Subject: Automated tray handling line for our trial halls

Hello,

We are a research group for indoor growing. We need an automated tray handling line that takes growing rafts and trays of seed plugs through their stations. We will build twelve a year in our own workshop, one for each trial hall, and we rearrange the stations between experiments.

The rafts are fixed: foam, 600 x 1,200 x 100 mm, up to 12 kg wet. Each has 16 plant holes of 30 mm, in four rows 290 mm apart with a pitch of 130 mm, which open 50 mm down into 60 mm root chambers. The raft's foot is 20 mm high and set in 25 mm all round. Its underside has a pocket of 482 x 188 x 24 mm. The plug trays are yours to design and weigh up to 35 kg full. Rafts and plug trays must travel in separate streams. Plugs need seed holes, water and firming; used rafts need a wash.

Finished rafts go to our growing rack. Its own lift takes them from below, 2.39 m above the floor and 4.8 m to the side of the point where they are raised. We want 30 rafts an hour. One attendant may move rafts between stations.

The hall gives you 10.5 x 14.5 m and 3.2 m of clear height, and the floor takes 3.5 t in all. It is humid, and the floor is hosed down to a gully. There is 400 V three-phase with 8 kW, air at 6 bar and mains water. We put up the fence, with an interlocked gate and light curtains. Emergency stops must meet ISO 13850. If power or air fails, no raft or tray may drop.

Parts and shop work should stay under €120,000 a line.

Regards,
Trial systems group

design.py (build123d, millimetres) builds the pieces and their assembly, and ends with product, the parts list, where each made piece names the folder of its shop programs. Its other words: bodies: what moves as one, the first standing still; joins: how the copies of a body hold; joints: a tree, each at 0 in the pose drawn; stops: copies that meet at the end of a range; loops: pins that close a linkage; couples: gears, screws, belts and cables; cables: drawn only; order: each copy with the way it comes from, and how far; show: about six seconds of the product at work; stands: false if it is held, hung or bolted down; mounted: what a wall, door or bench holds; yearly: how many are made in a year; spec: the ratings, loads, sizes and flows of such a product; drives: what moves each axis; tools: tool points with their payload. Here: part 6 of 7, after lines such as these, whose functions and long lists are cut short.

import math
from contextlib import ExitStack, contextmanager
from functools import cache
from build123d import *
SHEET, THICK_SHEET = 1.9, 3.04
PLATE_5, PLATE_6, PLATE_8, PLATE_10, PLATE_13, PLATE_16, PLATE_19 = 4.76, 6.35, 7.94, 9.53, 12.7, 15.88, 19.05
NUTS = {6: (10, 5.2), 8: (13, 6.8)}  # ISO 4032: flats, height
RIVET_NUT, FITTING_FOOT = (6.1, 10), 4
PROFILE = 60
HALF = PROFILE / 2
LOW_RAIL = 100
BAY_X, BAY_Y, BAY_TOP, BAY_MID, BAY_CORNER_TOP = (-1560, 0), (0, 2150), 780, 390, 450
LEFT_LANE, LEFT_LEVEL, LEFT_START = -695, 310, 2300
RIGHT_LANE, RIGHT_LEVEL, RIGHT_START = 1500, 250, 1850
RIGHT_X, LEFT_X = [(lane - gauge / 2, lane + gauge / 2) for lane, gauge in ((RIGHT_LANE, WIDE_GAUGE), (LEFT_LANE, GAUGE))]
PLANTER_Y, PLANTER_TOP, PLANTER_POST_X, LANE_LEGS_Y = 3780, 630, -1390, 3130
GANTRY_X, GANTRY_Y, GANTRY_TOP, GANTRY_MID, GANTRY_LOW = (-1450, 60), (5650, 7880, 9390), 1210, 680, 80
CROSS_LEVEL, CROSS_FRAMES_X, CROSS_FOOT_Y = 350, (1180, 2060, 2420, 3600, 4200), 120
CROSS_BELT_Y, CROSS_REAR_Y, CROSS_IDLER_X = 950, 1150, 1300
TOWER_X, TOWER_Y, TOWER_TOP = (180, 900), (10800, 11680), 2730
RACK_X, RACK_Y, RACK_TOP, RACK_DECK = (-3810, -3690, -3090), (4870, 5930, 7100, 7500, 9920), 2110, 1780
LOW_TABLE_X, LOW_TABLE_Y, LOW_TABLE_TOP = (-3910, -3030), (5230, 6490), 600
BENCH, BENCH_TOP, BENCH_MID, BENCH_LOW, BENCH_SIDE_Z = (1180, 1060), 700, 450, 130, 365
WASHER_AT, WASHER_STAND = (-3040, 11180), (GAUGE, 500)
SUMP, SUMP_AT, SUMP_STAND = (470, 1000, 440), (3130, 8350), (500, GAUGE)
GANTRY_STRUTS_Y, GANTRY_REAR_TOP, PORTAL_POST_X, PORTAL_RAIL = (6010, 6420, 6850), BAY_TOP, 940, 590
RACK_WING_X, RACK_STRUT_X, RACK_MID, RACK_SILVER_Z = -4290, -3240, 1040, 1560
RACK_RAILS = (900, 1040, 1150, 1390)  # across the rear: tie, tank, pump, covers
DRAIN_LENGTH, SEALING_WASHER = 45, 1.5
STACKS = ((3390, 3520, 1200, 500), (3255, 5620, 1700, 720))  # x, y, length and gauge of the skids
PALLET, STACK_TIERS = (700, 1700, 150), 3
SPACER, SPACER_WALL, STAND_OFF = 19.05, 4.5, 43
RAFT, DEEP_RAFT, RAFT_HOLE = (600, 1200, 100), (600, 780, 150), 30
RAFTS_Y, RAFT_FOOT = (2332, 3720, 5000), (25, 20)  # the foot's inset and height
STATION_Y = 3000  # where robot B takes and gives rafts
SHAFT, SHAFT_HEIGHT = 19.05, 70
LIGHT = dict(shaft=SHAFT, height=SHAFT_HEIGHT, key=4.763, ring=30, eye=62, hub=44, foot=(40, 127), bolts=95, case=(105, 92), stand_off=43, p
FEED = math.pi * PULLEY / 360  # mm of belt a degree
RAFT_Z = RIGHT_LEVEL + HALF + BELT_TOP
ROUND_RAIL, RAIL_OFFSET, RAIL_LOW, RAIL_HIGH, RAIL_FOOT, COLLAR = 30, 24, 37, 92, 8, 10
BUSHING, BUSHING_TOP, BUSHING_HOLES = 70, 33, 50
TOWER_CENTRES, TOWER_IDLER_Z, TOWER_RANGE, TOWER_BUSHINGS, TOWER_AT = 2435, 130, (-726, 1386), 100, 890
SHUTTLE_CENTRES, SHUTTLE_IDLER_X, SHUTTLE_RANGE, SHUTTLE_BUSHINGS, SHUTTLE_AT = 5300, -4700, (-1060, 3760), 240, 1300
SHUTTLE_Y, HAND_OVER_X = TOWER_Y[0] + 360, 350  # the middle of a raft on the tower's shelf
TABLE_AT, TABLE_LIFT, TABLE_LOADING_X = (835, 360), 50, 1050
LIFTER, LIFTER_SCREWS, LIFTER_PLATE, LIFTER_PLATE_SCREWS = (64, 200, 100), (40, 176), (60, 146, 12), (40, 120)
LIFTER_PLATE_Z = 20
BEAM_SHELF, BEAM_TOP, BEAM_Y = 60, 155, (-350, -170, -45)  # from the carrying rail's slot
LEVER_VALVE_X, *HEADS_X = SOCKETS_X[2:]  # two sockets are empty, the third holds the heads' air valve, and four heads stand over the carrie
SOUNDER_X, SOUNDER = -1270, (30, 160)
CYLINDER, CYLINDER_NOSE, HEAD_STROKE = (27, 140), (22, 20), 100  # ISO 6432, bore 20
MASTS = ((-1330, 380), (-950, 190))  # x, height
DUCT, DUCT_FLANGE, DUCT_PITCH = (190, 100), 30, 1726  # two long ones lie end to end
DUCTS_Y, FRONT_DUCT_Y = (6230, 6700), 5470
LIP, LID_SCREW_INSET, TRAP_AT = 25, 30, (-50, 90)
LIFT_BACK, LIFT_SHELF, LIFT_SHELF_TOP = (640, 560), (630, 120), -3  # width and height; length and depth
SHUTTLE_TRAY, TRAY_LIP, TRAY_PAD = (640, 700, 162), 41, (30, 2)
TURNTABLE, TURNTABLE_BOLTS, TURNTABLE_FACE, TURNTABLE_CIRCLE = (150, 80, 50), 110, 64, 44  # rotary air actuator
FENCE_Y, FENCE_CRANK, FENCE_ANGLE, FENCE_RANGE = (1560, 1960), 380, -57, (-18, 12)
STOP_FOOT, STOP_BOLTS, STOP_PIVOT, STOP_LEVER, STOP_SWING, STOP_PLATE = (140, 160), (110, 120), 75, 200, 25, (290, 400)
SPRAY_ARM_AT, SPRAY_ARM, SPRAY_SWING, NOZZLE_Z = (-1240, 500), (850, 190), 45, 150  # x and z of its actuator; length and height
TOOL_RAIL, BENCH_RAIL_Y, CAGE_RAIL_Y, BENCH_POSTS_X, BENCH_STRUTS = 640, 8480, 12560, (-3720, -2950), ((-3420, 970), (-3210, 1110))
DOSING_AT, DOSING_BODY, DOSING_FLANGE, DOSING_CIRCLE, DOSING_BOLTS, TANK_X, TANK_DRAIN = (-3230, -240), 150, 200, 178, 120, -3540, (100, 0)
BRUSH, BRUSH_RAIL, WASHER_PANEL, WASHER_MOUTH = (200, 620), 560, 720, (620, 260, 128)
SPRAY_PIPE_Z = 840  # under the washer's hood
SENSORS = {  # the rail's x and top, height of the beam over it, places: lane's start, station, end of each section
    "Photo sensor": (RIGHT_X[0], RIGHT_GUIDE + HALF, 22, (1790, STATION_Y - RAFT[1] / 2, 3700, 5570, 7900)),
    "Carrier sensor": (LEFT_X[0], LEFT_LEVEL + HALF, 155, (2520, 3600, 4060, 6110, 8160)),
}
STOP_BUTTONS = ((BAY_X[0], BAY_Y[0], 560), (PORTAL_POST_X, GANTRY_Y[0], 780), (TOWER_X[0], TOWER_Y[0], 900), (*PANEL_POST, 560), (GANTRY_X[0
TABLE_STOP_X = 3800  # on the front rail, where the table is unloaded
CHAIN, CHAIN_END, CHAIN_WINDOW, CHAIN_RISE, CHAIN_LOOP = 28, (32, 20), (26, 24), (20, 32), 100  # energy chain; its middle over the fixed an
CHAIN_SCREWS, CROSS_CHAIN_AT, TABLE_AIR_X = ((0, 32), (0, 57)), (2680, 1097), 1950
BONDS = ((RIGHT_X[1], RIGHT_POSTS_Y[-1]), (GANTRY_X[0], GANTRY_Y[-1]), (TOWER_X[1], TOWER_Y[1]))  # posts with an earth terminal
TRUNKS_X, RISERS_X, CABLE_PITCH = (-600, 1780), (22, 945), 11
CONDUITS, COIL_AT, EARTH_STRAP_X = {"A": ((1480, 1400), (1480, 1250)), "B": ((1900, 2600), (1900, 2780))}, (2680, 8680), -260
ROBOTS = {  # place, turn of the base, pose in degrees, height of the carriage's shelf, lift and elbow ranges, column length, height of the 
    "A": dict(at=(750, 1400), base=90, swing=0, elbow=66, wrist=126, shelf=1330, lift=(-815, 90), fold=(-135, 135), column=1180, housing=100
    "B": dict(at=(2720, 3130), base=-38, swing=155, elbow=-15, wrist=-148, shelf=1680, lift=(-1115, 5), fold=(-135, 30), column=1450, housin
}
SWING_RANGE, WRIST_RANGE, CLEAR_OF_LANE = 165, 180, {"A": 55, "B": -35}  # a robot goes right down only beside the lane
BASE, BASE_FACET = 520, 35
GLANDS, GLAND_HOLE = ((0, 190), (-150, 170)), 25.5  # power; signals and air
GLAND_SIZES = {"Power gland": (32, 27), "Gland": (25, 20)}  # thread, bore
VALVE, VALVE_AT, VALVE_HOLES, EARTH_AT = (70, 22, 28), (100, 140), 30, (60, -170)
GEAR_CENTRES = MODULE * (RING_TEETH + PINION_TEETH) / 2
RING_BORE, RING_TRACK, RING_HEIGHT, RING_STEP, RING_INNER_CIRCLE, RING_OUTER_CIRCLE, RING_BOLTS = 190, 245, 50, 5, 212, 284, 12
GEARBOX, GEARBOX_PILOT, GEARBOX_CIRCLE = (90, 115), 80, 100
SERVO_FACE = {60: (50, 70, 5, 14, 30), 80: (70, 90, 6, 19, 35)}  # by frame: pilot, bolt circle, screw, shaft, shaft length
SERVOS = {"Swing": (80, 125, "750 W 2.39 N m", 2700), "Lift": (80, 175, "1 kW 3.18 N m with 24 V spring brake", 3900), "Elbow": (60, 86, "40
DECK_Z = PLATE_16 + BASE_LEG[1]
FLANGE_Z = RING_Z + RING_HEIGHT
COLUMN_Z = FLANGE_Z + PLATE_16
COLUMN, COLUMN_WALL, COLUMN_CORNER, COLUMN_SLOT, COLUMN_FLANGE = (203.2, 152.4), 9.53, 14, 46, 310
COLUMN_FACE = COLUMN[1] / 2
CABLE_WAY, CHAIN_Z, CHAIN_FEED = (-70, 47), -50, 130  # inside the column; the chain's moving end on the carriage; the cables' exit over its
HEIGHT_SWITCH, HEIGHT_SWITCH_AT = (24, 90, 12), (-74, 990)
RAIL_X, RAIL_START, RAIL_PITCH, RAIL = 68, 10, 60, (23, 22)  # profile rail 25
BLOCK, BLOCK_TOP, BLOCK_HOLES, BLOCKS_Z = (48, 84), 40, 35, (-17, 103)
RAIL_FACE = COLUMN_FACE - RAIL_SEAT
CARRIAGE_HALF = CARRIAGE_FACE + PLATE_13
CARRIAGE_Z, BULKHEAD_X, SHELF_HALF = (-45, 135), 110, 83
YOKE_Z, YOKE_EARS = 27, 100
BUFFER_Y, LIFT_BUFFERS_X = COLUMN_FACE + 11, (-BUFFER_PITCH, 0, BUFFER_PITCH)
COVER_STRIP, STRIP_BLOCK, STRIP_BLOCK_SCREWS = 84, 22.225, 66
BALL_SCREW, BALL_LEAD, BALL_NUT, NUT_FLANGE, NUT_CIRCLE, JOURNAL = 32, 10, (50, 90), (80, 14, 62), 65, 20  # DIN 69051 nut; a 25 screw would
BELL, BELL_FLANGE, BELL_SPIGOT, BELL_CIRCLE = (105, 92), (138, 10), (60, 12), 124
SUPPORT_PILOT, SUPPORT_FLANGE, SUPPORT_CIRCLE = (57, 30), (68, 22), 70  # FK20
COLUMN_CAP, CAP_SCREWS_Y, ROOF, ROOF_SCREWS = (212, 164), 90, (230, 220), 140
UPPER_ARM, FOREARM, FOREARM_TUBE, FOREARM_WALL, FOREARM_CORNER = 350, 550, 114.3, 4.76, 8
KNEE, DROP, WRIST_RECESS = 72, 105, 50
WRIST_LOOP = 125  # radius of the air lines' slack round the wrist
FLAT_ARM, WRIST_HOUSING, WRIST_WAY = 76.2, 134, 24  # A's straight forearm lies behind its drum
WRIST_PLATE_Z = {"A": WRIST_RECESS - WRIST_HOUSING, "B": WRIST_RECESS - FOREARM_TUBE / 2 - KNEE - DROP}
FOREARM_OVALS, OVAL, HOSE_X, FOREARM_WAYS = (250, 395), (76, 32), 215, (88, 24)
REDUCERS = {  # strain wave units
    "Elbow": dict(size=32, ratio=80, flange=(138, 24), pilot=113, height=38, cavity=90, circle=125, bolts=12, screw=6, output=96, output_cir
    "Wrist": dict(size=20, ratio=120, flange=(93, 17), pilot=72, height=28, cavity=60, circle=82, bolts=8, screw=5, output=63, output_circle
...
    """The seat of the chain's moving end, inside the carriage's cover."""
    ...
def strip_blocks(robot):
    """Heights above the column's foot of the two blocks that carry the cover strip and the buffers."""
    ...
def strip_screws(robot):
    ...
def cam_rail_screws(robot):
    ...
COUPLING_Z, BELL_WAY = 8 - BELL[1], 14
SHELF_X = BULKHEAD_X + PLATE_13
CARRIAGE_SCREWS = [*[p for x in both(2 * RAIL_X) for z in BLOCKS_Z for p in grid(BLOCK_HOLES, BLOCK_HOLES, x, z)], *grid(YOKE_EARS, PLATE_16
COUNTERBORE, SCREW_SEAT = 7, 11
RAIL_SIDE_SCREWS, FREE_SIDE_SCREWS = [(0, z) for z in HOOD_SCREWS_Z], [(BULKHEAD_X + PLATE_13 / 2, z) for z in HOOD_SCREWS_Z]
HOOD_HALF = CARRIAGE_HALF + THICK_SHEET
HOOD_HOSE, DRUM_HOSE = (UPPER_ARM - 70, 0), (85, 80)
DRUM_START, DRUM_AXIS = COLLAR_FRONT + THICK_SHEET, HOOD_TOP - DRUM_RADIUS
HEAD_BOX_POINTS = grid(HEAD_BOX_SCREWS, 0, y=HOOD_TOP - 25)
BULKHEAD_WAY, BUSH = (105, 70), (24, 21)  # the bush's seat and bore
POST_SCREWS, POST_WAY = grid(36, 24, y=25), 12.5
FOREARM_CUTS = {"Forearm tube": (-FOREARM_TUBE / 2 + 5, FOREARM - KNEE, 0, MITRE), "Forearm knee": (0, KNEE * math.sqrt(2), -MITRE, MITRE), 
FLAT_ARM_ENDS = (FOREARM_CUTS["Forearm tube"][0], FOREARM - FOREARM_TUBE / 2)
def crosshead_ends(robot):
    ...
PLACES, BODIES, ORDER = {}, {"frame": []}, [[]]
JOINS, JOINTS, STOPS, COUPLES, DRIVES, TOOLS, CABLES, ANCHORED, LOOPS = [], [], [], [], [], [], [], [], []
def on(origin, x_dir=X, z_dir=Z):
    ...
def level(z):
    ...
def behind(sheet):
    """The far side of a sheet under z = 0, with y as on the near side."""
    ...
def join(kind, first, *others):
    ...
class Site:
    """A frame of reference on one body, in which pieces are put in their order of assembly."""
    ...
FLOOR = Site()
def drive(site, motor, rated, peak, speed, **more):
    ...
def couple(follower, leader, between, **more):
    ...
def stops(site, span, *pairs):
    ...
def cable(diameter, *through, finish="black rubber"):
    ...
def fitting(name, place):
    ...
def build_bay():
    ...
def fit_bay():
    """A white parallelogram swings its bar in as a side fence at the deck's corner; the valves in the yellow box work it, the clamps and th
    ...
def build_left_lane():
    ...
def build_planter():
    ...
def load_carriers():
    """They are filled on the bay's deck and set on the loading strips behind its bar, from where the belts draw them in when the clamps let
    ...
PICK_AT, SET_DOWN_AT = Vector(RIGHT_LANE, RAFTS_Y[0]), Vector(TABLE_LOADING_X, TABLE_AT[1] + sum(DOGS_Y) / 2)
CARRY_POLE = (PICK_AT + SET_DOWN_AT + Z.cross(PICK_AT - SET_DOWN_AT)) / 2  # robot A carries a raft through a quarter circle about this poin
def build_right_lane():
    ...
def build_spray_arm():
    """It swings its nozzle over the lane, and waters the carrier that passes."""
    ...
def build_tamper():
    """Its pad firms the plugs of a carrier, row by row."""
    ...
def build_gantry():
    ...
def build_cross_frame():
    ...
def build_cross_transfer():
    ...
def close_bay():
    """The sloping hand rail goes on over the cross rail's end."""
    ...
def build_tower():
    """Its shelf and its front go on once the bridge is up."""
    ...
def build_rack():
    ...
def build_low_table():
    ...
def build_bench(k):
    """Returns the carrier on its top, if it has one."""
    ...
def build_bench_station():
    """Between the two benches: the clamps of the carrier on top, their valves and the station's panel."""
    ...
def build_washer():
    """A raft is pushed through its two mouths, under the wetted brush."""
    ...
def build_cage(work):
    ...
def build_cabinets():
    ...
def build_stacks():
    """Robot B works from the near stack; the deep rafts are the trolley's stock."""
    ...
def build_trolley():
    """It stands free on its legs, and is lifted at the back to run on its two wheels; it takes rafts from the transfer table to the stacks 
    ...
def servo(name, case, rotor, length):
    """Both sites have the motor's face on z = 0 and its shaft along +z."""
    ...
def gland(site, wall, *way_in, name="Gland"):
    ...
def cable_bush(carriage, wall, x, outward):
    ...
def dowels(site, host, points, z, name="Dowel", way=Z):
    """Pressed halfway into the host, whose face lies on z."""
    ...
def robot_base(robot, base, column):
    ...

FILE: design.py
def robot_column(robot, column, carriage):
    r = ROBOTS[robot]
    length, foot, bell = r["column"], column.at(Pos(Z=COLUMN_Z)), column.at(Pos(Z=FLANGE_Z))
    spindle = bell.joint(f"{robot} lift screw", "hinge")
    with column.aside(travel=300):
        join("weld", flange := bell.put("Column flange"), tube := foot.put(f"Column {robot}"))  # MIG
        anchor = foot.at(fixed_end(robot).location)
        join("press", bell.put("Cable bush", on((*CABLE_WAY, 0), X, -Z), -Z, 20), flange)
        join("press", anchor.put("Cable bush", Pos(0, CHAIN_FEED), travel=20), tube)
        anchor.put("Chain fixed end")
        anchor.screws(8, 16, CHAIN_SCREWS, level(FITTING_FOOT))
        if robot == "B":
            seat = foot.at(SWITCH_FACE.location)
            seat.put("Height switch")
            seat.screws(4, 16, HEIGHT_SWITCH_SCREWS, level(HEIGHT_SWITCH[2] - 4))
        for x in both(2 * RAIL_X):
            foot.put(f"Lift rail {robot}", Pos(x, -RAIL_FACE, RAIL_START), -Y)
            foot.screws(6, 20, [(x, z) for z in rail_holes(robot)], Plane.XZ.offset(RAIL_FACE + RAIL[1] - 9))
            carriage.put("Lift block", Pos(x, -RAIL_FACE, BLOCKS_Z[0]), travel=320)
        foot.put(f"Cam rail {robot}", way=Y)
        foot.screws(5, 12, [(-x, z) for x, z in cam_rail_screws(robot)], Plane((0, COLUMN_FACE + PLATE_5, 0), x_dir=-X, z_dir=Y))
        bell.put("Motor bell", way=-Z)
        bell.screws(6, 20, ring(BELL_CIRCLE, 4), underside(-BELL_FLANGE[1]))
        with column.aside(travel=length + 100):
            screw, nut = column.step([spindle.add(f"Ball screw {robot}", Pos(Z=BEARING[2])), carriage.add("Ball nut", Pos(Z=YOKE_Z))])
            with carriage.aside(travel=320):
                join("weld", *(yokes := [carriage.put("Yoke", Pos(Z=YOKE_Z + k * PLATE_16)) for k in (0, 1)]))
            carriage.screws(8, 25, NUT_BOLTS, underside(YOKE_Z - NUT_FLANGE[1]))
            _, inner = bell.step([bell.add("Bearing outer ring"), spindle.add("Bearing inner ring")], -Z)
            spindle.put("Screw key", Pos(JOURNAL / 2 - SCREW_KEY[2], 0, BEARING[2] + SCREW_KEY_Z), X, 10)
        join("press", inner, screw)  # a k5 journal, drawn at its nominal size
        carriage.step([carriage.add("Lift block", Pos(x, -RAIL_FACE, BLOCKS_Z[1])) for x in both(2 * RAIL_X)], travel=220)
        spindle.put("Coupling", Pos(Z=COUPLING_Z), -Z, BELL[1])
        unit = servo("Lift", bell.at(Pos(Z=-BELL[1])), spindle.at(Pos(Z=-BELL[1])), 20)
        spindle.step([spindle.add("Set screw", on((0, -shaft / 2 - 12, COUPLING_Z + z), X, -Y)) for shaft, (_, z) in zip((SERVO_FACE[80][3], JOURNAL), COUPLING_SCREWS)], -Y, 50)
        buffers = []
        for z, turn in zip(strip_blocks(robot), (0, 180)):
            seat = foot.at(Pos(0, -COLUMN_FACE, z) * Rot(Y=turn))
            with seat.aside(-Y):
                seat.put("Strip block")
                buffers.append(seat.step([seat.add("Buffer", Pos(x, COLUMN_FACE - BUFFER_Y, STRIP_BLOCK / 2)) for x in LIFT_BUFFERS_X])[1])
        foot.put(f"Cover strip {robot}", Pos(0, -COLUMN_FACE - STRIP_BLOCK), -Y)
        foot.screws(5, 30, strip_screws(robot), Plane.XZ.offset(COLUMN_FACE + STRIP_BLOCK + SHEET))
    column.screws(10, 30, ring(RING_OUTER_CIRCLE, RING_BOLTS), level(COLUMN_Z))
    stops(carriage, r["lift"], *zip(yokes, buffers))
    couple(spindle, carriage, (screw, nut), ratio=-360 / BALL_LEAD, unit=True)
    drive(carriage, unit, 1500, 5000, 400, brake=True)  # 3.18 N m on a lead of 10 gives 1800 N


def reducer_unit(name, case, output):
    """Reducer, adaptor and servo on the bench; both sites have the reducer's flange on z = 0."""
    top = REDUCERS[name]["flange"][1]
    rotor, motor = case.joint(f"{output.body} rotor", "hinge"), underside(top + ADAPTOR).location * Rot(Z=180)
    _, spline, plug = case.step([case.add(f"{name} reducer"), output.add(f"{name} flexspline"), rotor.add(f"{name} wave generator")])
    case.put(f"{name} adaptor", Pos(Z=top))
    unit = servo(name, case.at(motor), rotor.at(motor), 20)
    couple(rotor, output, (plug, spline), ratio=-REDUCERS[name]["ratio"], unit=True)
    return unit, spline

def robot_carriage(robot, carriage, forearm):
    with carriage.aside(-Y, 300):  # MIG welded
        bulkhead = carriage.put("Bulkhead")
        shelf = carriage.put("Shelf", way=X)
        join("weld", bulkhead, shelf, carriage.put("Carriage plate", way=-Y))
        for y in both(2 * SHELF_HALF - PLATE_8 - 10):
            join("weld", carriage.put("Gusset", Pos(0, y)), bulkhead, shelf)
        if robot == "B":
            join("weld", shelf, carriage.put("Apron", way=-Z))
        cable_bush(carriage, bulkhead, BULKHEAD_X, -X)
    for length, points in ((12, CARRIAGE_SCREWS[:-4]), (20, CARRIAGE_SCREWS[-4:])):
        carriage.screws(6, length, points, Plane.XZ.offset(CARRIAGE_HALF - COUNTERBORE))
    elbow, r = carriage.at(Pos(UPPER_ARM, 0, PLATE_16)), REDUCERS["Elbow"]
    with elbow.aside():
        unit, _ = reducer_unit("Elbow", elbow, forearm.at(Pos(Z=r["height"])))
    elbow.screws(6, 50, flange_bolts("Elbow"), level(r["flange"][1] + ADAPTOR))
    drive(forearm, unit, 80, 240, 90)  # 1.27 N m x 80, less 21%


WRIST_Z = {robot: z - ADAPTOR - REDUCERS["Wrist"]["flange"][1] for robot, z in WRIST_PLATE_Z.items()}
ARM_HEIGHT = {"A": FLAT_ARM, "B": FOREARM_TUBE}


def straight_forearm(forearm):
    middle = -FLAT_ARM / 2
    housing = forearm.put("Wrist housing", Pos(FOREARM, 0))
    join("weld", housing, forearm.put("Wrist plate", Pos(FOREARM, 0, WRIST_PLATE_Z["A"]), -Z), forearm.put("Forearm cap", Pos(FOREARM, 0)))
    tube = forearm.put("Flat arm", on((0, 0, middle), Z, X), -X)
    join("weld", tube, housing, forearm.put("Flat arm cap", on((FLAT_ARM_ENDS[0], 0, middle), Z, -X), -X))
    return tube


def cranked_forearm(forearm):
    middle = -FOREARM_TUBE / 2
    drop = forearm.put("Forearm drop", on((FOREARM, 0, middle - KNEE), X, -Z))
    join("weld", drop, forearm.put("Wrist plate", Pos(FOREARM, 0, WRIST_PLATE_Z["B"]), -Z))
    knee = forearm.put("Forearm knee", on((FOREARM - KNEE, 0, middle), X + Z, X - Z))
    tube = forearm.put("Forearm tube", on((0, 0, middle), Z, X), -X)
    join("weld", knee, drop, tube)
    join("weld", tube, forearm.put("Forearm cap", on((FOREARM_CUTS["Forearm tube"][0], 0, middle), Z, -X), -X))
    return tube


def robot_forearm(robot, forearm, hand):
    with forearm.aside(-Z):  # TIG welded
        tube = straight_forearm(forearm) if robot == "A" else cranked_forearm(forearm)
        gland(forearm.at(Pos(HOSE_X, 0)), FOREARM_WALL, -X * HOSE_X, -Z * FOREARM_TUBE)
    join("press", forearm.put("Cable bush", on((FOREARM_OVALS[1], 0, -ARM_HEIGHT[robot]), X, -Z), -Z, 15), tube)  # its lip snaps in behind the wall
    forearm.put("Clamp ring", Pos(Z=-FOREARM_WALL - PLATE_10), -Z, FOREARM_TUBE)
    forearm.screws(10, 30, output_bolts("Elbow"), underside(-FOREARM_WALL - PLATE_10))
    wrist = forearm.at(Pos(FOREARM, 0, WRIST_Z[robot]))
    with wrist.aside(-Z, 130):
        unit, flange = reducer_unit("Wrist", wrist, hand.at(Pos(Z=REDUCERS["Wrist"]["height"])))
    wrist.screws(5, 40, flange_bolts("Wrist"), underside())
    join("press", hand.put("Dowel", Pos(*DOWEL_POINT, -8), -Z), flange)  # m6 in H7, drawn at its nominal size
    drive(hand, unit, 40, 87, 120)  # the reducer's ratings; 0.64 N m x 120, less 30%, gives 54 N m


def along_x(x, y=0, z=0):
    return on((x, y, z), -Z, X)


def jaw_cylinders(robot):
    """Where the shoulders of the near and the far jaw's cylinders lie."""
    return GRIP_ARM / 2, GRIP_ARM / 2 + GRIPS[robot]["far"] - JAW_STROKE


def gripper_jaw(robot, rods, name, shoulder, x, closing):
    """Both jaws close on their cylinders' own stops, and the raft hangs on the four toes."""
    span, length = (-JAW_STROKE, 0), GRIPS[robot]["far"] + 60
    jaw = rods.joint(f"{robot} {name} jaw", "slide", Pos(x, 0), X * -closing, span)
    cylinder = rods.step([rods.add("Jaw cylinder", along_x(shoulder)), jaw.add("Jaw rod", along_x(GRIP_ARM / 2 - GRIP_NEAR))], X, 30)
    jaw.put("Rod nut", along_x(-GRIP_BAR[0] / 2 - NUTS[6][1]), X, 40)
    with jaw.aside(X, length):
        join("press", jaw.put(f"Crosshead {robot}"), *jaw.step([jaw.add("Sleeve", along_x(0, y)) for y in both(GRIP_RODS)], X, 25))
        for end in crosshead_ends(robot):
            jaw.put("Finger", Pos(end.offset(PLATE_8 / 2).origin) * Rot(Z=90 - 90 * closing), end.z_dir, 10)
            jaw.screws(4, 16, grid(FINGER_SCREWS, 0), end.offset(PLATE_8))
    jaw.put("Rod nut", along_x(GRIP_BAR[0] / 2), X, 20)
    stops(jaw, span, cylinder, cylinder)
    drive(jaw, cylinder, 90, 104, 100)


def rod_screw(site, way):
    """The site lies between the guide rods; the screw bears on the one toward this way."""
    site.put("Set screw", on(way * ((GRIP_RODS + GRIP_ROD) / 2 + 12), X, way), way, 15)


def robot_gripper(robot, hand):
    grip, frame = GRIPS[robot], hand.at(Pos(Z=-GRIP_BAR[1] / 2))
    side, far, (first, second) = grip["side"], GRIP_NEAR + grip["far"], jaw_cylinders(robot)
    rods = frame.at(Pos(0, side * GRIP_SIDE))
    with frame.aside(-Z):
        hub = frame.put("Gripper hub", Rot(X=90 - 90 * side))
        rod, (start, end) = cut("Hoop rod", HOOP_LENGTH, ALUMINIUM, "amber"), HOOP_STARTS  # the hoop guards the wrist; TIG welded
        top = frame.put(rod, along_x(start, side * HOOP_Y), X, 200)
        links = [frame.put("Hoop link", along_x(x, side * HOOP_Y), X * math.copysign(1, x), 80) for x in HOOP_LINKS_X]
        join("weld", top, hub, *links)
        join("weld", frame.put(rod, along_x(end, side * HOOP_Y, -HOOP_DROP), X, 260), *links)
        join("press", hub, *rods.step([rods.add(cut("Guide rod", GRIP_ROD_LENGTH, "stainless steel 304", "bright steel"), along_x(-GRIP_ARM / 2, y)) for y in both(GRIP_RODS)], X, 50))
        rod_screw(rods, Y * side)
        gripper_jaw(robot, rods, "inner", first, GRIP_NEAR, 1)
        tie = rods.at(Pos(second - GRIP_BAR[0] / 2, 0))
        tie.put("Gripper tie", way=X, travel=200)
        for way in (-Y, Y):
            rod_screw(tie, way)
        gripper_jaw(robot, rods, "outer", second, far, -1)
    hand.screws(6, 35, output_bolts("Wrist"), underside(-GRIP_BAR[1]))
    TOOLS.append({"on": hub, "at": hand.point(GRIP_NEAR + grip["middle"], side * GRIP_SIDE, -GRIP_DROP - RAFT[2] / 2), "payload_kg": 15})


def drum_cover(carriage):
    front, collar, drum = carriage.put("Collar front"), carriage.put("Collar", way=-X), carriage.put("Drum", way=X)
    join("weld", front, collar, drum)
    join("weld", carriage.put("Collar side", way=Y), collar, front)
    join("weld", carriage.put("Drum end", way=X), drum, carriage.put("Drum guard", Pos(DRUM_END + SHEET, DRUM_GUARD_Y), X))
    join("weld", carriage.put("Collar bar"), collar)
    rail = carriage.at(Pos(0, DRUM_RAIL_Y, HOOD_TOP + 1.5 * DRUM_RAIL))
    join("weld", drum, rail.put("Drum rail"))
    for name, x in zip(("Signal lamp", "Range sensor"), DRUM_FITTINGS_X):
        rail.put(name, Pos(x, 0, DRUM_RAIL / 2), travel=20)
    rail.put("Approach sensor", along_x(DRUM_RAIL_X[1]), X, 20)
    gland(carriage.at(on((DRUM_END + SHEET, *DRUM_HOSE), Z, X)), SHEET)
    cable_bush(carriage, front, COLLAR_FRONT, -X)
    rear = carriage.at(on((0, CARRIAGE_HALF, 0), -X, Y))
    with carriage.aside():
        join("weld", back := carriage.put("Head box back"), carriage.put("Head box front", way=-Y))
        rear.rivet_nuts(back, HEAD_BOX_POINTS)
    rear.screws(4, 12, HEAD_BOX_POINTS, level(THICK_SHEET))


def robot_covers(robot, column, carriage):
    r = ROBOTS[robot]
    with carriage.aside(travel=450):  # TIG welded
        if robot == "A":
            drum_cover(carriage)
        else:
            join("weld", carriage.put("Hood top"), carriage.put("Hood rail side", Pos(0, -CARRIAGE_HALF), -Y), carriage.put("Hood free side", Pos(0, HOOD_HALF), Y))
            gland(carriage.at(Pos(*HOOD_HOSE, HOOD_TOP)), THICK_SHEET)
        tow = carriage.at(moving_end(robot).location)
        tow.put("Chain moving end", travel=20)
        tow.screws(5, 12, CHAIN_SCREWS, behind(THICK_SHEET))
    carriage.screws(6, 12, RAIL_SIDE_SCREWS, Plane.XZ.offset(HOOD_HALF))
    carriage.put("Cover shim", way=-Z, travel=320)
    carriage.screws(6, 12, [(-x, z) for x, z in FREE_SIDE_SCREWS], Plane((0, HOOD_HALF, 0), x_dir=-X, z_dir=Y))
    roof = robot_head(robot, column)
    post_site = carriage.at(Pos(COLLAR_TAIL - HOUSING[0] / 2, 0, r["housing"])) if robot == "A" else column.at(Pos(HANGER_X, 0, r["shelf"] + r["housing"]))
    with post_site.aside(-X if robot == "A" else Z):
        tube = post_site.put(f"Reader post {robot}")
        top = post_site.put("Housing foot", Pos(Z=HOUSING[1])) if robot == "A" else roof.put("Post hanger")
        join("weld", tube, top, post_site.put("Housing foot", Pos(Z=-PLATE_10), -Z))
        post_site.put("Tag reader", Pos(Z=-PLATE_10) * Rot(Z=180 if robot == "A" else -90), -Z)
        if robot == "B":
            post_site.put("Barrel camera", on((-HOUSING[0] / 2, 0, CAMERA_Z), -Y, -X), -X)
    if robot == "A":
        post_site.screws(6, 20, POST_SCREWS, Plane((HOUSING[0] / 2 - HOUSING_WALL, 0, 0), x_dir=-Y, z_dir=-X), beyond=HOUSING[0])
        handle = carriage.at(on((HANDLE_X, -HOOD_HALF, HANDLE_Z), X, -Y))
        handle.put("Bow handle")
        handle.screws(4, 16, grid(HANDLE, 0), level(5))
    roof.screws(8, 60 if robot == "A" else 70, grid(ROOF_SCREWS, 0), level(0 if robot == "A" else PLATE_13))
    if robot == "A":
        roof.put("Tilted lid")
        roof.screws(4, 12, grid(LID_SCREWS, 0, y=-LID_SCREW_DROP), Plane.YZ.offset(COLUMN_CAP[0] / 2 + SHEET))


def robot_head(robot, column):
    cap = column.at(Pos(Z=COLUMN_Z + ROBOTS[robot]["column"] + PLATE_16))
    dowels(cap, f"Column {robot}-1", CAP_DOWELS, -PLATE_16, "Small dowel")
    cap.put("Column cap", Pos(Z=-PLATE_16))
    cap.screws(5, 30, CAP_SCREWS, level(0))
    seat = Pos(Z=-SUPPORT_PILOT[1])
    cap.step([cap.add("Support housing", seat), cap.at(body=f"{robot} lift screw").add("Support inner", seat)])
    cap.screws(6, 35, ring(SUPPORT_CIRCLE, 4, 45), level(SUPPORT_FLANGE[1]))
    cap.spacers(STAND_OFF, grid(ROOF_SCREWS, 0))
    top = cap.at(Pos(Z=STAND_OFF + SHEET))
    if robot == "A":
        with top.aside():
            top.at(Plane.YZ.location).rivet_nuts(top.put("Head cover", underside().location), grid(LID_SCREWS, 0, y=-LID_SCREW_DROP), COLUMN_CAP[0] / 2)
        return top
    top.put("Head cover", underside().location)
    cap.put("Roof", Pos(Z=STAND_OFF + SHEET))
    return cap.at(Pos(Z=ROOF_TOP - PLATE_16))


def build_robot(robot):
    """Each range is its axis's own; the controller keeps the gripper clear of column, reader and lanes"""
    r = ROBOTS[robot]
    base = FLOOR.at(Pos(*r["at"]) * Rot(Z=r["base"]))
    column = FLOOR.joint(f"{robot} swing", "hinge", Pos(*r["at"]) * Rot(Z=r["swing"]), span=both(2 * SWING_RANGE))
    carriage = column.joint(f"{robot} lift", "slide", Pos(Z=r["shelf"]), span=r["lift"], after={f"{robot} swing": CLEAR_OF_LANE[robot]})
    forearm = carriage.joint(f"{robot} elbow", "hinge", Pos(UPPER_ARM, 0, PLATE_16 - REDUCERS["Elbow"]["height"]) * Rot(Z=r["elbow"]), span=[end - r["elbow"] for end in r["fold"]])
    hand = forearm.joint(f"{robot} wrist", "hinge", Pos(FOREARM, 0, WRIST_Z[robot] - REDUCERS["Wrist"]["height"]) * Rot(Z=r["wrist"]), span=both(2 * WRIST_RANGE, -r["wrist"]))
    robot_base(robot, base, column)
    robot_column(robot, column, carriage)
    robot_carriage(robot, carriage, forearm)
    robot_forearm(robot, forearm, hand)
    robot_gripper(robot, hand)
    robot_covers(robot, column, carriage)
    return base, column, carriage, forearm, hand


build_cabinets()
build_washer()
build_tower()
build_bench_station()
build_cage(build_bench(2))
build_low_table()
build_rack()
build_bay()
fit_bay()
build_left_lane()
build_planter()
load_carriers()
build_spray_arm()
build_tamper()
build_right_lane()
build_gantry()
ROBOT_SITES = {robot: build_robot(robot) for robot in ROBOTS}
build_cross_frame()
CROSS_CHAIN = build_cross_transfer()
close_bay()
build_stacks()
build_trolley()


# ================================================================ sensors, cables and air lines
# 400 V 25 A, by the lockable isolator to the mains unit: the servo rack (7 kW: four motors a robot, tower, shuttle, cross transfer; one hybrid
#   cable each with encoder pair and earth: 9 across with 0.5 mm2 for elbow and wrist, 2.8 A at most; 10 across with 0.75 mm2 and a brake pair
#   for the others, 6 A at most) and the inverter rack (six lane motors, 4 x 1.5 mm2 each).
#   In the cabinet, bundles of single cores: 5 x 4 mm2 from the isolator, 5 x 2.5 mm2 to the servo rack, 4 x 1.5 mm2 to the inverter rack.
#   The servo drives take 230 V between a phase and neutral; every drive and inverter guards its motor against overload.
# 24 V 20 A, power supply: controller, fan, panels, valves, sensors, readers and camera; the servo rack's safe brake outputs, which switch and
#   watch both poles of the two lifts' and the tower's brakes (0.5 A each); and by two cables (supply, two commands) each
#   driver board, which switches the jaw valve's two coils (0.1 A each).
# Six stop buttons, and the fence's gate switch and light curtains, reach the controller's two-channel safety inputs. These ramp the drives
#   down, then drop the contactors, the safe torque off, the brakes and the dump valve: one cable each runs from the controller to the
#   mains unit, the servo rack and the inverter rack (field bus and both channels of the safe torque off) and the air unit.
# Earth, 6 mm2 from the mains unit: the cabinet and its cover, both robots' bases, both lanes and the tower.
# The 24 V rail also feeds, through the controller's power outputs, the water, return and dosing pumps (2.5 A each) and the brush (3.4 A).
# 6 bar, air unit: both valve terminals, the three station valves, the table valve and the two jaw valves; two lines run from each valve to its cylinder.
# A cable ends at one point of its terminal row or plug, where its cores part
FEEDS, TRUNK, IN_DUCT = [], [], []


def spot(copy, *point):
    name, _, number = copy.rpartition("-")
    return (PLACES[name][int(number) - 1] * Pos(*point)).position


def terminal(gear, leaves=0):
    """The next free place on its terminal row. leaves: the diameter of a cable that leaves the cabinet."""
    box, _, (width, height, _), (x, y), _ = GEAR[gear]
    FEEDS.append(gear)
    tier, place = divmod(FEEDS.count(gear) - 1, 16)
    x, z = x + CABLE_PITCH * (place + 1) - min(width / 2 - 5, 100), terminal_floor(gear) + 15 + CABLE_PITCH * tier
    if leaves:
        ENTRIES[box].append((leaves + 0.4, (x, SHEET + z)))
    return spot(f"{gear}-1", x, y - height / 2 + 20, z)


def runs(diameter, *corners):
    """Straight runs on the frame, joined by bends."""
    corners, through = [Vector(c) for c in corners], []
    for a, b in zip(corners, corners[1:]):
        way = (b - a).normalized()
        bend = way * min(6 * diameter, 0.49 * (b - a).length)
        through += [FLOOR.via(*(a if a is corners[0] else a + bend), way), FLOOR.via(*(b if b is corners[-1] else b - bend), way)]
    return through


def feed(gear, diameter, foot, *corners, then=()):
    """From a cabinet along the floor under the lanes to the foot of a riser; the aisle is crossed in the duct."""
    TRUNK.append(diameter)
    start, (x, y), low, trunk = terminal(gear, diameter), foot, diameter / 2 + 1, TRUNKS_X[1] - sum(TRUNK)
    way = [start, (start.X, start.Y, low), (trunk, start.Y, low)]
    if x < GANTRY_X[1]:
        IN_DUCT.append(diameter)
        layer, place = divmod(sum(IN_DUCT), DUCT[0] - 40)
        duct, high, down, up = DUCTS_Y[0] - 75 + place, GANTRY_TOP + 35 + 14 * layer, RISERS_X[0] - 14 * layer, RISERS_X[1] + 14 * layer
        way += [(trunk, duct, low), (up, duct, low), (up, duct, high), (down, duct, high), (down, duct, low), (trunk := TRUNKS_X[0] - sum(IN_DUCT), duct, low)]
    cable(diameter, *runs(diameter, *way, (trunk, y, low), (x, y, low), *corners), *then)


def plug_in(gear, diameter, socket, outward):
    bend = socket + outward
    feed(gear, diameter, (bend.X, bend.Y), bend, socket)


def energy_chain(anchor, tow):
    """Returns the way of the cables through it. The chain's links are drawn as one hose"""
    low, high = CHAIN_RISE
    links = [anchor.via(0, 0, low, -Y), tow.via(0, 0, high, Y)]
    cable(CHAIN, *links)
    return [anchor.via(0, 60, low, -Y), *links, tow.via(0, 50, high, Y)]


def wire_robot(robot, base, column, carriage, forearm, hand):
    r, heading, conduits = ROBOTS[robot], X if robot == "B" else -X, []
    for (x, y), (across_base, z), (size, _) in zip(CONDUITS[robot], GLANDS, GLAND_SIZES.values()):
        conduit = [FLOOR.via(x + 80 * heading.X, y, size / 2 + 2.5, heading), base.via(across_base, -BASE / 2 - 190, 165, Y + Z / 3), base.via(across_base, -BASE / 2 - 26, z, Y)]
        cable(size + 3, *conduit)
        conduits.append([*conduit, base.via(across_base, 10 - BASE / 2, z, Y)])
    conduits[1].append(base.via(-70, -200, 160, X + Y))

    def into_base(k, gear, diameter, *then):
        feed(gear, diameter, CONDUITS[robot][k], then=[*conduits[k], *then])

    board, valve = base.at(Pos(*BOARD_AT, PLATE_16 + BOARD_SPACER + 5)), base.at(Pos(*VALVE_AT, PLATE_16 + VALVE[2]))
    swing = base.at(Pos(0, GEAR_CENTRES, DECK_Z - GEARBOX[1] - SERVOS["Swing"][1] + 12) * Rot(Z=45))
    lift = column.at(Pos(Z=FLANGE_Z - BELL[1] - SERVOS["Lift"][1] + 12))
    turn = (r["base"] - 90 - r["swing"]) % 360 - 360  # the loops that let the column swing lie round the lift motor
    loop = [column.at(Rot(Z=turn * k / 4)).via(100, 0, 130, Y) for k in (3, 2, 1)]
    into_base(0, "Mains unit", 4, base.via(EARTH_AT[0], EARTH_AT[1] + 16, PLATE_16 + FITTING_FOOT, -Z))
    into_base(0, "Servo rack", 10, base.via(115, 0, 140, Y), swing.via(80, -60, 0, Y), swing.via(40, 0, 0, -X))
    into_base(0, "Servo rack", 10, *loop, lift.via(40, 0, 0, -X))  # with the brake pair
    into_base(1, "Controller", 6, base.via(-130, 0, 90, Y), board.via(-30, -22, 0, -Z))
    into_base(1, "Air unit", 6, base.via(100, 0, 70, Y), valve.via(0, -VALVE[1] / 2, -12, Y))
    into_base(1, "Controller", 4, base.via(-120, 0, 90, Y), board.via(26, -22, 0, -Z))  # commands
    cable(3, board.via(-20, 22, 0, Z), base.via(VALVE_AT[0], VALVE_AT[1] + 40, 55, X), valve.via(VALVE[0] / 2, 0, -10, -X))
    cable(3, board.via(24, 22, 0, Z), base.via(0, VALVE_AT[1], 50, X), valve.via(-VALVE[0] / 2, 0, -10, X))
    anchor = column.at(Pos(Z=COLUMN_Z) * fixed_end(robot).location)
    inside = [column.via(100, 0, 150, Y), column.via(0, 100, 190, -X), *[column.via(*CABLE_WAY, z, Z) for z in (DECK_Z - 30, COLUMN_Z + 10)]]  # through the slewing ring and the flange, and up inside the column
    inside += [anchor.via(0, CHAIN_FEED - 45, -35, Y), anchor.via(0, CHAIN_FEED, -COLUMN_WALL, Z), anchor.via(0, CHAIN_FEED, 2, Z)]
    round_column = [carriage.via(HOOD_TAIL + 10, y, 90, Y) for y in (10, 75)] + [carriage.via(-90, 112, BULKHEAD_WAY[1], X)]
    climb = [*inside, *energy_chain(anchor, carriage.at(moving_end(robot).location))]
    to_arm = [*climb, *round_column * (robot == "B"), *[carriage.via(x, *BULKHEAD_WAY, X) for x in (BULKHEAD_X - 20, SHELF_X + 30)]]
    if robot == "A":  # tag reader
        into_base(1, "Controller", 4, *loop, *climb, carriage.via(-20, CARRIAGE_HALF - 6, 30, -X), carriage.via(-COLUMN[0] / 2, CARRIAGE_HALF - 6, COLLAR_LOW - 10, -Z), carriage.via(COLLAR_TAIL - HOUSING[0] / 2 + 20, 40, -90, -Y))
        reader, y, z = COLLAR_TAIL - HOUSING[0] / 2, DRUM_RAIL_Y + 10, HOOD_TOP + 2 * DRUM_RAIL
        spur = [carriage.via(reader + 20, 40, -90, Y), carriage.via(reader, 65, -20, Z), carriage.via(reader, 85, 68, Y), carriage.via(COLLAR_TAIL - 12, HOOD_HALF, 70, Y), carriage.via(COLLAR_TAIL + 20, HOOD_HALF + 12, 70, X), carriage.via(DRUM_START, HOOD_HALF + 12, 85, X), carriage.via(DRUM_START + 50, HOOD_HALF - 20, HOOD_TOP + 5, Z - Y * 2)]
        for x, rise in zip((*DRUM_FITTINGS_X, DRUM_RAIL_X[1] + 12), (10, 10, -10)):  # lamp and sensors share the reader's bus, by a tee on its plug
            cable(3, *spur, carriage.via(x - 20, y + 45, HOOD_TOP + 5, X - Y), carriage.via(x, y, z + rise, -Y))
    else:  # tag reader, camera and reference switch
        top, side = COLUMN_Z + r["column"], -COLUMN_CAP[0] / 2 - 4
        rise = [*loop, *inside, anchor.via(0, CHAIN_FEED + 60, 8, Y)]
        into_base(1, "Controller", 4, *rise, column.at(Pos(Z=COLUMN_Z) * SWITCH_FACE.location).via(HEIGHT_SWITCH[0] + 14, -60, 6, Y), column.at(Pos(Z=COLUMN_Z) * SWITCH_FACE.location).via(HEIGHT_SWITCH[0] / 2, 0, 6, -X))
        rise += [column.via(side, 50, top, Z), column.via(HANGER_X, 50, top + 15, -X)]
        post_foot = r["shelf"] + r["housing"]
        into_base(1, "Controller", 4, *rise, column.via(HANGER_X - HOUSING[0] / 2 - 12, 20, post_foot + CAMERA_Z, -Y))
        into_base(1, "Controller", 4, *rise, column.via(HANGER_X - 20, 48, post_foot, -Z), column.via(HANGER_X - 20, 33, post_foot - 60, -Y))
    over = carriage.via(UPPER_ARM - 115, SHELF_HALF - 10, 100, X - Y)
    into_base(0, "Servo rack", 9, *loop, *to_arm, over, carriage.via(UPPER_ARM - 30, 0, PLATE_16 + REDUCERS["Elbow"]["flange"][1] + ADAPTOR + SERVOS["Elbow"][1] - 12, X))
    gland_site = carriage.at(on((DRUM_END + SHEET, *DRUM_HOSE), Z, X) if robot == "A" else Pos(*HOOD_HOSE, HOOD_TOP))
    slack = [carriage.via(DRUM_END + 130, 190, DRUM_HOSE[1], Y), forearm.via(480, -30, 100, Y), forearm.via(300, 80, 135, -X * 2 - Y)]  # for the elbow's whole range
    arch = slack if robot == "A" else [carriage.via(HOOD_NOSE, 0, HOOD_TOP + 85, X)]
    hose = [gland_site.via(0, 0, 26, Z), *arch, forearm.via(HOSE_X, 0, 26, -Z)]
    cable(28, *hose, finish="grey rubber" if robot == "A" else "black rubber")
    middle, plug, side = -ARM_HEIGHT[robot] / 2, WRIST_PLATE_Z[robot] + SERVOS["Wrist"][1] - 12, GRIPS[robot]["side"]
    lead = [over, *[carriage.via(UPPER_ARM, 55, 100, X)] * (robot == "A"), gland_site.via(0, 0, -12, Z), *hose, forearm.via(HOSE_X, 0, -14, -Z), forearm.via(HOSE_X + 70, 0, middle, X)]
    into_base(0, "Servo rack", 9, *loop, *to_arm, *lead, forearm.via(FOREARM - KNEE - 50, 0, middle, X), forearm.via(FOREARM - 30, 0, plug, X))
    wrap = r["wrist"] - side * 90  # from the forearm's bush to the tee: a quarter turn in the middle of the wrist's range, three quarters at most
    round_wrist = [forearm.at(Pos(FOREARM, 0) * Rot(Z=180 + wrap * k / 4)).via(WRIST_LOOP, 0, WRIST_Z[robot] + 15, Y * -side) for k in (1, 2, 3)]
    for k, port in ((-1, 10), (1, JAW_CYLINDER[1] - 10)):  # the closing and the opening line, each with a tee to both cylinders
        tee = hand.via(0, side * GRIP_SIDE + 4 * k, 14, X)
        cable(4, valve.via(6 * k, 0, 0, Z), *loop[1:], *to_arm, *lead, *[forearm.via(FOREARM_OVALS[1], 2 * k, z + 2 * middle, -Z) for z in (10, -6)], *round_wrist, tee)
        near, far = jaw_cylinders(robot)
        for x in (near + port, far + JAW_CYLINDER[1] - port):
            cable(4, tee, hand.via(x - 14, side * GRIP_SIDE + 4 * k, 12, X), hand.via(x, side * GRIP_SIDE, (JAW_CYLINDER[0] - GRIP_BAR[1]) / 2, -Z), finish="grey rubber")


def cabinet_link(source, load, diameter):
    """From one unit to another in the same cabinet, in front of those between them."""
    start, end = terminal(source), terminal(load)
    front = min(end.X - 15, start.X - 30) - 8
    cable(diameter, *runs(diameter, start, start - Z * 45, (front, start.Y, start.Z - 45), (front, end.Y, end.Z - 30), end))

def wire_line():
    for k in range(1, 7):
        plug_in("Inverter rack", 9, spot(f"Lane gearmotor-{k}", 25, -38, -60), X * 70)
    plug_in("Servo rack", 10, spot("Tower gearmotor-1", 0, -28, -90), Y * 70)
    end, x, y = spot("Travel gearmotor-1", 0, 170, SHAFT_HEIGHT - 8), TOWER_X[1] + HALF + 8, TOWER_Y[1] - 80
    feed("Servo rack", 10, (x, y), (x, y, end.Z), (x, end.Y, end.Z), end)
    end, under = spot("Travel gearmotor-2", 0, 170, SHAFT_HEIGHT - 8), CROSS_LEVEL - HALF - 7
    x, back = RIGHT_X[1] + 80, RIGHT_START + 250
    feed("Servo rack", 10, (x, back), (x, back, under), (x, CROSS_REAR_Y, under), (end.X + 90, CROSS_REAR_Y, under), end + X * 90, end)
    chain, y, z, tow = energy_chain(*CROSS_CHAIN), CROSS_CHAIN_AT[1], CROSS_LEVEL + HALF + SHEET + CHAIN_RISE[0], CROSS_CHAIN[1]
    chain += [tow.via(0, 110, 5, Y - Z), tow.via(60, 160, -5, X), tow.via(100, 170, -18, X), tow.via(200, 200, -18, X), tow.via(420, 340, -5, X + Y / 2), tow.via(500, 420, 30, X + Y)]  # over the tow arm, clear of both beams
    for x, port in zip(both(7, TABLE_AIR_X), (-25, -80)):
        feed("Table valve", 6, (x, back), (x, back, under - 12), (x, y, under - 12), (x, y, z), (x + 70, y, z), then=[*chain, Site(body="cross transfer").via(*spot("Table cylinder-1", 0, LIFTER[1] / 2, port), -Y)])
    for gear in ("Air unit", "Table valve"):  # their solenoids
        start, end = terminal("Controller", 5), terminal(gear, 5)
        cable(5, *runs(5, start, (start.X, start.Y, 18), (start.X, end.Y, 18), (end.X, end.Y, 18), end))
    plug_in("Controller", 8, terminal("Valve terminal", 8), Y * 190)
    (inlet, outlet), y, end = [spot("Lever valve-1", 0, 23, z) for z in (75, 100)], PLANTER_Y + 130, terminal("Valve terminal", 8)
    plug_in("Air unit", 8, inlet, Y * (y - inlet.Y))
    cable(8, *runs(8, outlet, (outlet.X, y, outlet.Z), (outlet.X + 100, end.Y + 140, end.Z), end + Y * 140, end))
    plug_in("Controller", 4, spot("Sounder-1", 0, SOUNDER[0] / 2, 30), Y * 200)
    for port in (spot(f"Head cylinder-{k + 1}", 0, CYLINDER[0] / 2, z) for k in range(len(HEADS_X)) for z in (10, CYLINDER[1] - 10)):
        start = terminal("Valve terminal", 4)
        cable(4, *runs(4, start, start + Y * 110, (port.X, start.Y + 110, start.Z), (port.X - 60, PLANTER_Y, PLANTER_TOP + BEAM_TOP + 15), port))
    for k in range(len(MASTS)):
        socket, x, y = spot(f"Vision sensor-{k + 1}", 0, 35, 60), PLANTER_POST_X, PLANTER_Y + 90
        feed("Controller", 6, (x, y), (x, y, PLANTER_TOP), (socket.X, socket.Y + 50, PLANTER_TOP + BEAM_TOP + 30), socket + Y * 50, socket)
    for name, (*_, places) in SENSORS.items():
        for k in range(len(places)):
            plug_in("Controller", 5, spot(f"{name}-{k + 1}", -45, 0, 15), X * -35)
    socket = spot("Operator panel-1", 0, -45, 15)
    bend = socket + Y * 65 - Z * 70
    feed("Controller", 6, (bend.X, bend.Y), bend, socket - Z * 70, socket)
    plug_in("Controller", 6, spot("Operator panel-3", 0, -45, 15), Y * 110)
    for k, (x, y, z) in enumerate(STOP_BUTTONS):
        fitting("Stop button", on((x - HALF, y, z), Z, -X))
        socket, low, rear = spot(f"Stop button-{k + 1}", 52, 30, 25), LOW_RAIL - HALF - 5, BAY_Y[1] - 150
        if k:
            plug_in("Controller", 6, socket, Y * 70)
        else:  # under the bay's low rail
            feed("Controller", 6, (x, rear), (x, rear, low), (x, y + 200, low), (socket.X, socket.Y + 40, low), socket + Y * 40, socket)
    socket, x, y = spot(fitting("Stop button", Pos(TABLE_STOP_X, BAY_Y[0], CROSS_LEVEL + HALF)), 52, 30, 25), RIGHT_X[1] + 95, CROSS_REAR_Y + 15
    feed("Controller", 6, (x, back), (x, back, under), (x, y, under), (socket.X, y, under), (socket.X, socket.Y + 40, under), socket + Y * 40, socket)
    for source, load, diameter in (("Isolator", "Mains unit", 11), ("Power supply", "Servo rack", 6), ("Mains unit", "Servo rack", 10), ("Mains unit", "Inverter rack", 8), ("Mains unit", "Power supply", 6), ("Power supply", "Controller", 6), ("Power supply", "Filter fan", 6)):
        cabinet_link(source, load, diameter)
    for load in ("Servo rack", "Inverter rack", "Mains unit"):  # commands and safe torque off; the contactors' coils and mirror contacts
        cabinet_link("Controller", load, 8)
    cabinet_link("Air unit", "Table valve", 8)
    for k in (1, 2):
        start, lug = terminal("Mains unit"), spot(f"Earth terminal-{k}", 0, 16, FITTING_FOOT)
        cable(4, *runs(4, start, (start.X, start.Y, lug.Z), lug))
    for x, y in BONDS:
        plug_in("Mains unit", 4, spot(fitting("Earth terminal", on((x, y + HALF, 180), -X, Y)), 0, 16, FITTING_FOOT), Y * 60)
    x, front, high = EARTH_STRAP_X, GANTRY_Y[0] - HALF - 6, GANTRY_TOP + DUCT[1]
    cable(8, *runs(8, (x, DUCTS_Y[1], high), (x, DUCTS_Y[1] - 60, high + 20), (x, front, high + 20), (x, front, GANTRY_MID)))  # earth strap of the ducts
    start = terminal("Air unit", 10)
    cable(10, *runs(10, start, (start.X, start.Y, 6), (start.X + 350, start.Y, 6)))  # to the building's air main
    start = terminal("Controller", 8)
    cable(8, *runs(8, start, (start.X, start.Y, 5), (start.X + 450, start.Y, 5)))  # to the fence's gate switch and light curtains
    start, (x, y) = terminal("Isolator", 14), COIL_AT
    coil = [FLOOR.at(Pos(x, y) * Rot(Z=-90 * k)).via(130, 0, 8 + 4 * k, -Y) for k in range(9)]
    cable(14, *runs(14, start, (start.X, start.Y, 8), (start.X + 60, start.Y - 200, 8), (start.X + 60, start.Y - 550, 8)), *coil)  # to the building's supply


def air_lines(starts, *corners, apart=Z):
    """The two lines of a cylinder, side by side from its valve's ports."""
    for start, shift in zip(starts, (-2.5, 2.5)):
        cable(4, *runs(4, *start, *[Vector(c) + apart * shift for c in corners]))


def box_ports(gear, outward):
    return [(port, port + outward) for port in (terminal(gear, 4), terminal(gear, 4))]


def valve_ports(k, side):
    return [(spot(f"Air valve-{k}", x, side * 28, 18), spot(f"Air valve-{k}", x, side * 50, 18)) for x in (45, 70)]


def wire_bay():
    rear, low = Y * 290, LEFT_LEVEL - 70
    plug_in("Controller", 6, terminal("Bay valves", 6), rear)
    plug_in("Air unit", 6, spot("Water trap-1", TRAP_AT[0] + 31, TRAP_AT[1], 20), X * 60)
    start, end = spot("Water trap-1", TRAP_AT[0], TRAP_AT[1] - 31, 20), terminal("Bay valves", 6)
    cable(6, *runs(6, start, (start.X, end.Y + rear.Y, start.Z), end + rear, end))
    behind = end.Y + rear.Y
    for port in (spot("Clamp cylinder-5", 0, 23, 36), spot("Clamp cylinder-6", 0, 23, 14), spot("Rotary actuator-1", TURNTABLE[0] / 2, 0, -15)):
        air_lines(box_ports("Bay valves", rear), (BAY_X[0], behind, low), (port.X, behind, low), (port.X, port.Y + 50, low), port + Y * 50, port)
    port = spot("Pallet stop-2", 0, 170, 40)
    air_lines(box_ports("Bay valves", rear), (BAY_X[0], behind, low), (port.X, port.Y + 60, low), port + Y * 60, port)


def wire_gantry():
    x, z = GANTRY_X[1] - HALF - 8, GANTRY_MID - HALF - 8  # under the right side rail
    tamper, actuator, y, low = spot("Head cylinder-5", CYLINDER[0] / 2, 0, 20), spot("Rotary actuator-2", 0, -TURNTABLE[1] / 2, 0), GANTRY_STRUTS_Y[1] + PROFILE, LEFT_LEVEL - HALF - 8
    for way in ([(x - 30, tamper.Y, z), (x - 70, tamper.Y, tamper.Z), tamper], [(x - 30, y, z), (x - 30, y, low), (actuator.X, y, low), (actuator.X, actuator.Y - 50, low), actuator - Y * 50, actuator]):
        air_lines(box_ports("Valve terminal", Y * 220), (x - 30, PLANTER_Y + 600, z), *way)
    plug_in("Controller", 6, terminal("Water pump", 6), Y * 300)
    start = terminal("Water pump", 10)
    cable(10, *runs(10, start, start + Y * 320, (start.X, start.Y + 320, 22), (start.X, GANTRY_Y[-1] + 200, 22)))  # to the building's water main
    start, inlet, outlet, top = terminal("Water pump", 10), spot("Water valve-2", 40, 20, 17), spot("Water valve-2", 40, -20, 17), GANTRY_TOP - PROFILE - 12
    cable(10, *runs(10, start, start + Y * 340, (start.X, start.Y + 340, 30), (x - 45, start.Y + 340, 30), (x - 45, inlet.Y + 330, 30), (x - 45, inlet.Y + 330, top), (inlet.X, inlet.Y + 330, top), (inlet.X, inlet.Y + 45, top), inlet + Y * 45, inlet))
    arm = Site(PLACES["Spray arm"][0], "spray arm")
    nose = arm.at(ARM_NOSE.location)
    cable(10, *runs(10, outlet, outlet - Y * 60, (outlet.X, outlet.Y - 60, top), (SPRAY_ARM_AT[0], outlet.Y - 60, top), (SPRAY_ARM_AT[0], GANTRY_STRUTS_Y[1], top)), nose.via(0, 0, 34, -Z), nose.via(0, 0, -10, -Z), arm.via(100, 0, NOZZLE_Z, X), arm.via(SPRAY_ARM[0] - 10, 0, NOZZLE_Z, X))
    coil = spot("Water valve-2", 105, 0, 60)
    feed("Controller", 4, (x - 60, coil.Y + 55), (x - 60, coil.Y + 55, GANTRY_TOP + 8), (coil.X + 90, coil.Y, GANTRY_TOP + 8), coil + X * 30, coil)
    plug_in("Controller", 6, spot("Sump-1", -100, -SUMP[1] / 2, 300), Y * -40)
    for x in (0, 100):  # from the floor's gully, and to the farm's return line
        start = spot("Sump-1", x, -SUMP[1] / 2, 300)
        bend = start - Y * (60 - x / 5)
        cable(10, *runs(10, start, bend, (bend.X, bend.Y, 6), (SUMP_AT[0] + 550, bend.Y, 6)))


def wire_stations():
    """The rack's side is fed along the floor behind the benches."""
    aisle, y = RACK_Y[-1] - 110, BENCH_RAIL_Y

    def from_aisle(gear, diameter, *corners):
        x, y, _ = Vector(corners[0])
        feed(gear, diameter, (x, aisle), (x, y, diameter / 2 + 1), *corners)

    edge, z = BENCH_POSTS_X[0] - 85, BAY_TOP
    for gear, diameter, point in (("Air unit", 6, (30, 0, 36)), ("Controller", 5, (110, 0, 34))):
        first, second = [spot(f"Air valve-{k}", *point) for k in (1, 2)]
        from_aisle(gear, diameter, (edge - 4 * diameter, y, first.Z), first - Y * 35 - X * 60, first - Y * 35, first)
        cable(diameter, *runs(diameter, first, first - Y * 35, second - Y * 35, second))
    for k in (1, 2):
        port = spot(f"Clamp cylinder-{k}", 0, 23, 58)
        air_lines(valve_ports(1, -1), (BENCH_STRUTS[0][0] + 55, y + 70, port.Z), (port.X, y + 70, port.Z), port)
    port, x = spot("Pallet stop-1", 0, 170, 25), BENCH_POSTS_X[1] + 80
    air_lines(valve_ports(2, 1), (BENCH_STRUTS[1][0] - 50, y - 48, z - 60), (x, y - 48, z - 60), (x, y, z - 60), (x, y, port.Z), (x, port.Y, port.Z), port, apart=X + Z)
    for k in (3, 4):
        port = spot(f"Clamp cylinder-{k}", 0, 23, 36)
        air_lines(valve_ports(3, 1), port + Y * 35, port)
    for gear, diameter, point in (("Air unit", 6, (85, 28, 18)), ("Controller", 5, (120, 14, 20))):
        socket = spot("Air valve-3", *point)
        plug_in(gear, diameter, socket, Y * (CAGE_RAIL_Y + 65 - socket.Y))
    socket = spot("Table sensor-1", -45, -30, -30)
    x, front, top = sum(LOW_TABLE_X) / 2 - 90, socket.Y - 12, LOW_TABLE_TOP - HALF
    from_aisle("Controller", 4, (x, front, top), (socket.X, front, top), socket - Y * 12, socket)
    socket, x, top = spot("Operator panel-2", 0, -45, 15), edge + 12, BENCH_TOP + 6
    from_aisle("Controller", 6, (x, y, top), (x, socket.Y + 50, top), (socket.X, socket.Y + 50, top), socket + Y * 50, socket)
    socket, x = spot("Dosing pump-1", 40, -80, 70), RACK_X[2] + 45
    cable(10, *runs(10, *[spot("Drain-1", 0, 0, -DRAIN_LENGTH - drop) for drop in (0, 55)], spot("Dosing pump-1", -100, 0, -224), spot("Dosing pump-1", -38, 0, -224)))
    feed("Controller", 10, (x, aisle), (x, aisle, RACK_MID), then=[FLOOR.via(x + 70, aisle - 110, socket.Z, Z - Y), FLOOR.via(*socket, -X)])
    x, y, z = TANK_X, RACK_Y[-1] - HALF - 8, RACK_SILVER_Z + HALF  # rinsing water, from the building's main into the tank
    cable(12, *runs(12, (x + 100, y, RACK_TOP - PROFILE), (x + 100, y, RACK_DECK + 160), (RACK_X[2] - 50, y, RACK_DECK + 160), (RACK_X[2] - 50, y, z)), FLOOR.via(x + 300, y, z - 40, -X), FLOOR.via(x + 100, y, z + 90, -X), FLOOR.via(x - 130, y - 50, z - 100, -Z), FLOOR.via(x - 130, y - 50, RACK_RAILS[2], -Z))
    for socket, outward in ((spot("Brush axle-1", BRUSH[1] / 2 + 10, 15, BRUSH_AXIS), Y * 130), (spot("Water valve-1", 85, -20, 60), Y * 10 - Z * 100)):
        from_aisle("Controller", 6, (WASHER_AT[0] + 200, *tuple(socket + outward)[1:]), socket + outward, socket)
    inlet = spot("Water valve-1", 40, -20, 17)
    cable(10, *runs(10, inlet, (inlet.X, inlet.Y, 6), (inlet.X, inlet.Y + 400, 6)))  # to the building's water main
    outlet, (left, right), y = spot("Water valve-1", 40, 20, 17), both(BRUSH[1], WASHER_AT[0]), WASHER_AT[1]
    cable(10, *runs(10, outlet, *[(*corner, SPRAY_PIPE_Z) for corner in ((outlet.X, outlet.Y), (left, outlet.Y), (left, y), (right, y))]), finish="stainless steel")  # rigid spray pipe, drilled over the brush and shut at its end


for robot, sites in ROBOT_SITES.items():
    wire_robot(robot, *sites)
wire_line()
wire_bay()
wire_gantry()
wire_stations()

GRIP_HEIGHT = {robot: REDUCERS["Elbow"]["height"] - PLATE_16 - z + REDUCERS["Wrist"]["height"] + GRIP_DROP for robot, z in WRIST_Z.items()}  # from the shelf to the top of a raft that hangs on the toes


def over(robot, x, y, heading, fold=1):
    """Swing, elbow and wrist that bring the gripper over a raft with this middle and heading."""
    r, grip = ROBOTS[robot], GRIPS[robot]
    heading += grip["turn"]
    dx, dy, _ = Vector(x, y) - Vector(GRIP_NEAR + grip["middle"], grip["side"] * GRIP_SIDE).rotate(Axis.Z, heading) - Vector(r["at"])
    bend = fold * math.acos((dx ** 2 + dy ** 2 - UPPER_ARM ** 2 - FOREARM ** 2) / (2 * UPPER_ARM * FOREARM))
    swing = math.degrees(math.atan2(dy, dx) - math.atan2(FOREARM * math.sin(bend), UPPER_ARM + FOREARM * math.cos(bend)))
    swing = r["swing"] + math.remainder(swing - r["swing"], 360)
    angles = {"swing": swing, "elbow": math.degrees(bend), "wrist": heading - swing - math.degrees(bend)}
    return {f"{robot} {axis}": round(angle - r[axis], 3) for axis, angle in angles.items()}


def height(robot, rise):
    """The lift that holds a raft so far over the lane."""
    return {f"{robot} lift": round(RAFT_Z + RAFT[2] + rise + GRIP_HEIGHT[robot] - ROBOTS[robot]["shelf"] - 0.2, 2)}


def jaws(robot, travel):
    return {f"{robot} {side} jaw": -travel for side in ("inner", "outer")}


def towed(load, travel, *sections):
    """A carrier or raft, and the shafts of the belts that take it along."""
    return {load: travel, **{f"{section} shaft": round(-travel / FEED, 1) for section in sections}}


def heads(travel):
    return {f"head {k + 1}": -travel for k in range(len(HEADS_X))}


def stations(working, turns):
    """The side stations at work or at rest; pump and brush have made so many turns."""
    clamps = {joint["name"]: joint["range"][0] * working for joint in JOINTS if " clamp " in joint["name"]}
    return {**clamps, "fence": FENCE_RANGE[1] * working, "lane stop": STOP_SWING * working, "bench stop": STOP_SWING * working, "spray arm": -SPRAY_SWING * working, "tamper": -HEAD_STROKE * working, "dosing pump": 360 * turns, "washer brush": 360 * turns}


def carried(turn):
    """Robot A with its raft, so far round the quarter circle."""
    x, y, _ = CARRY_POLE + (PICK_AT - CARRY_POLE).rotate(Axis.Z, turn)
    return {**over("A", x, y, turn), "front raft.turn": turn}


TABLE_RISE = CROSS_LEVEL + HALF + RAIL_HIGH + BUSHING_TOP + LIFTER_PLATE_Z + LIFTER_PLATE[2] + PLATE_19 + TABLE_LIFT - RAFT_Z + 0.1
TRAY_LIPS_Z = TOWER_TOP - PROFILE - RAIL_LOW - BUSHING_TOP - PLATE_10 - LIGHT["stand_off"] - SHUTTLE_TRAY[2] + (THICK_SHEET + TRAY_PAD[1]) / 2
HAND_OVER_LIFT = round(TRAY_LIPS_Z - RAFT_FOOT[1] / 2 - TOWER_IDLER_Z - TOWER_AT - LIFT_SHELF_TOP)
SHOW = [
    {"move": {**carried(0), **over("B", *STACKS[0][:2], 0, -1), "cross transfer": 500, "shuttle": 700, **heads(HEAD_STROKE), **stations(True, 1)}, "seconds": 1.8},
    {"move": {**height("A", 0), **height("B", PROFILE + (STACK_TIERS - 1) * RAFT[2] - RAFT_Z), **heads(0), **stations(False, 3), "cross transfer": 1250, "tower lift": 500, "shuttle": 1900}, "seconds": 2.5},
    {"move": jaws("A", JAW_STROKE), "seconds": 0.4},
    {"move": {**height("A", 330), "front raft.slide": 330, **height("B", 600), **towed("front carrier", -200, "left lane 1"), "cross transfer": TABLE_LOADING_X - TABLE_AT[0], "table lift": TABLE_LIFT, "tower lift": HAND_OVER_LIFT, "shuttle": 2800}, "seconds": 2.2},
    *[{"move": carried(-turn), "seconds": 0.08, "steady": True} for turn in range(3, 91, 3)],
    {"move": {**height("A", TABLE_RISE), "front raft.slide": TABLE_RISE, **over("B", RIGHT_LANE, STATION_Y, 180), **towed("middle raft", STATION_Y - RAFTS_Y[1], "right lane 1"), "shuttle": HAND_OVER_X - SHUTTLE_IDLER_X - SHUTTLE_AT, **heads(HEAD_STROKE)}, "seconds": 2.2},
    {"move": {**jaws("A", 0), **height("B", 0), **heads(0), **towed("rear raft", 300, "right lane 2", "right lane 3")}, "seconds": 1.5},
    {"move": {"A lift": 0, **jaws("B", JAW_STROKE), "table lift": 0, "front raft.slide": TABLE_RISE - TABLE_LIFT, "tower lift": 1000, **towed("rear carrier", -200, "left lane 2", "left lane 3")}, "seconds": 1},
]


def copies(name, piece):
    return [place * piece for place in PLACES[name]]


if __name__ == "__main__":
    assembly = Compound(children=[
        *copies("Hammer nut", make_hammer_nut()),  # Hammer nut
        *copies("Rivet nut", make_rivet_nut()),  # Rivet nut
        *copies("Brace connector", make_connector("Brace connector")),  # Brace connector
        *copies("Connector", make_connector("Connector")),  # Connector
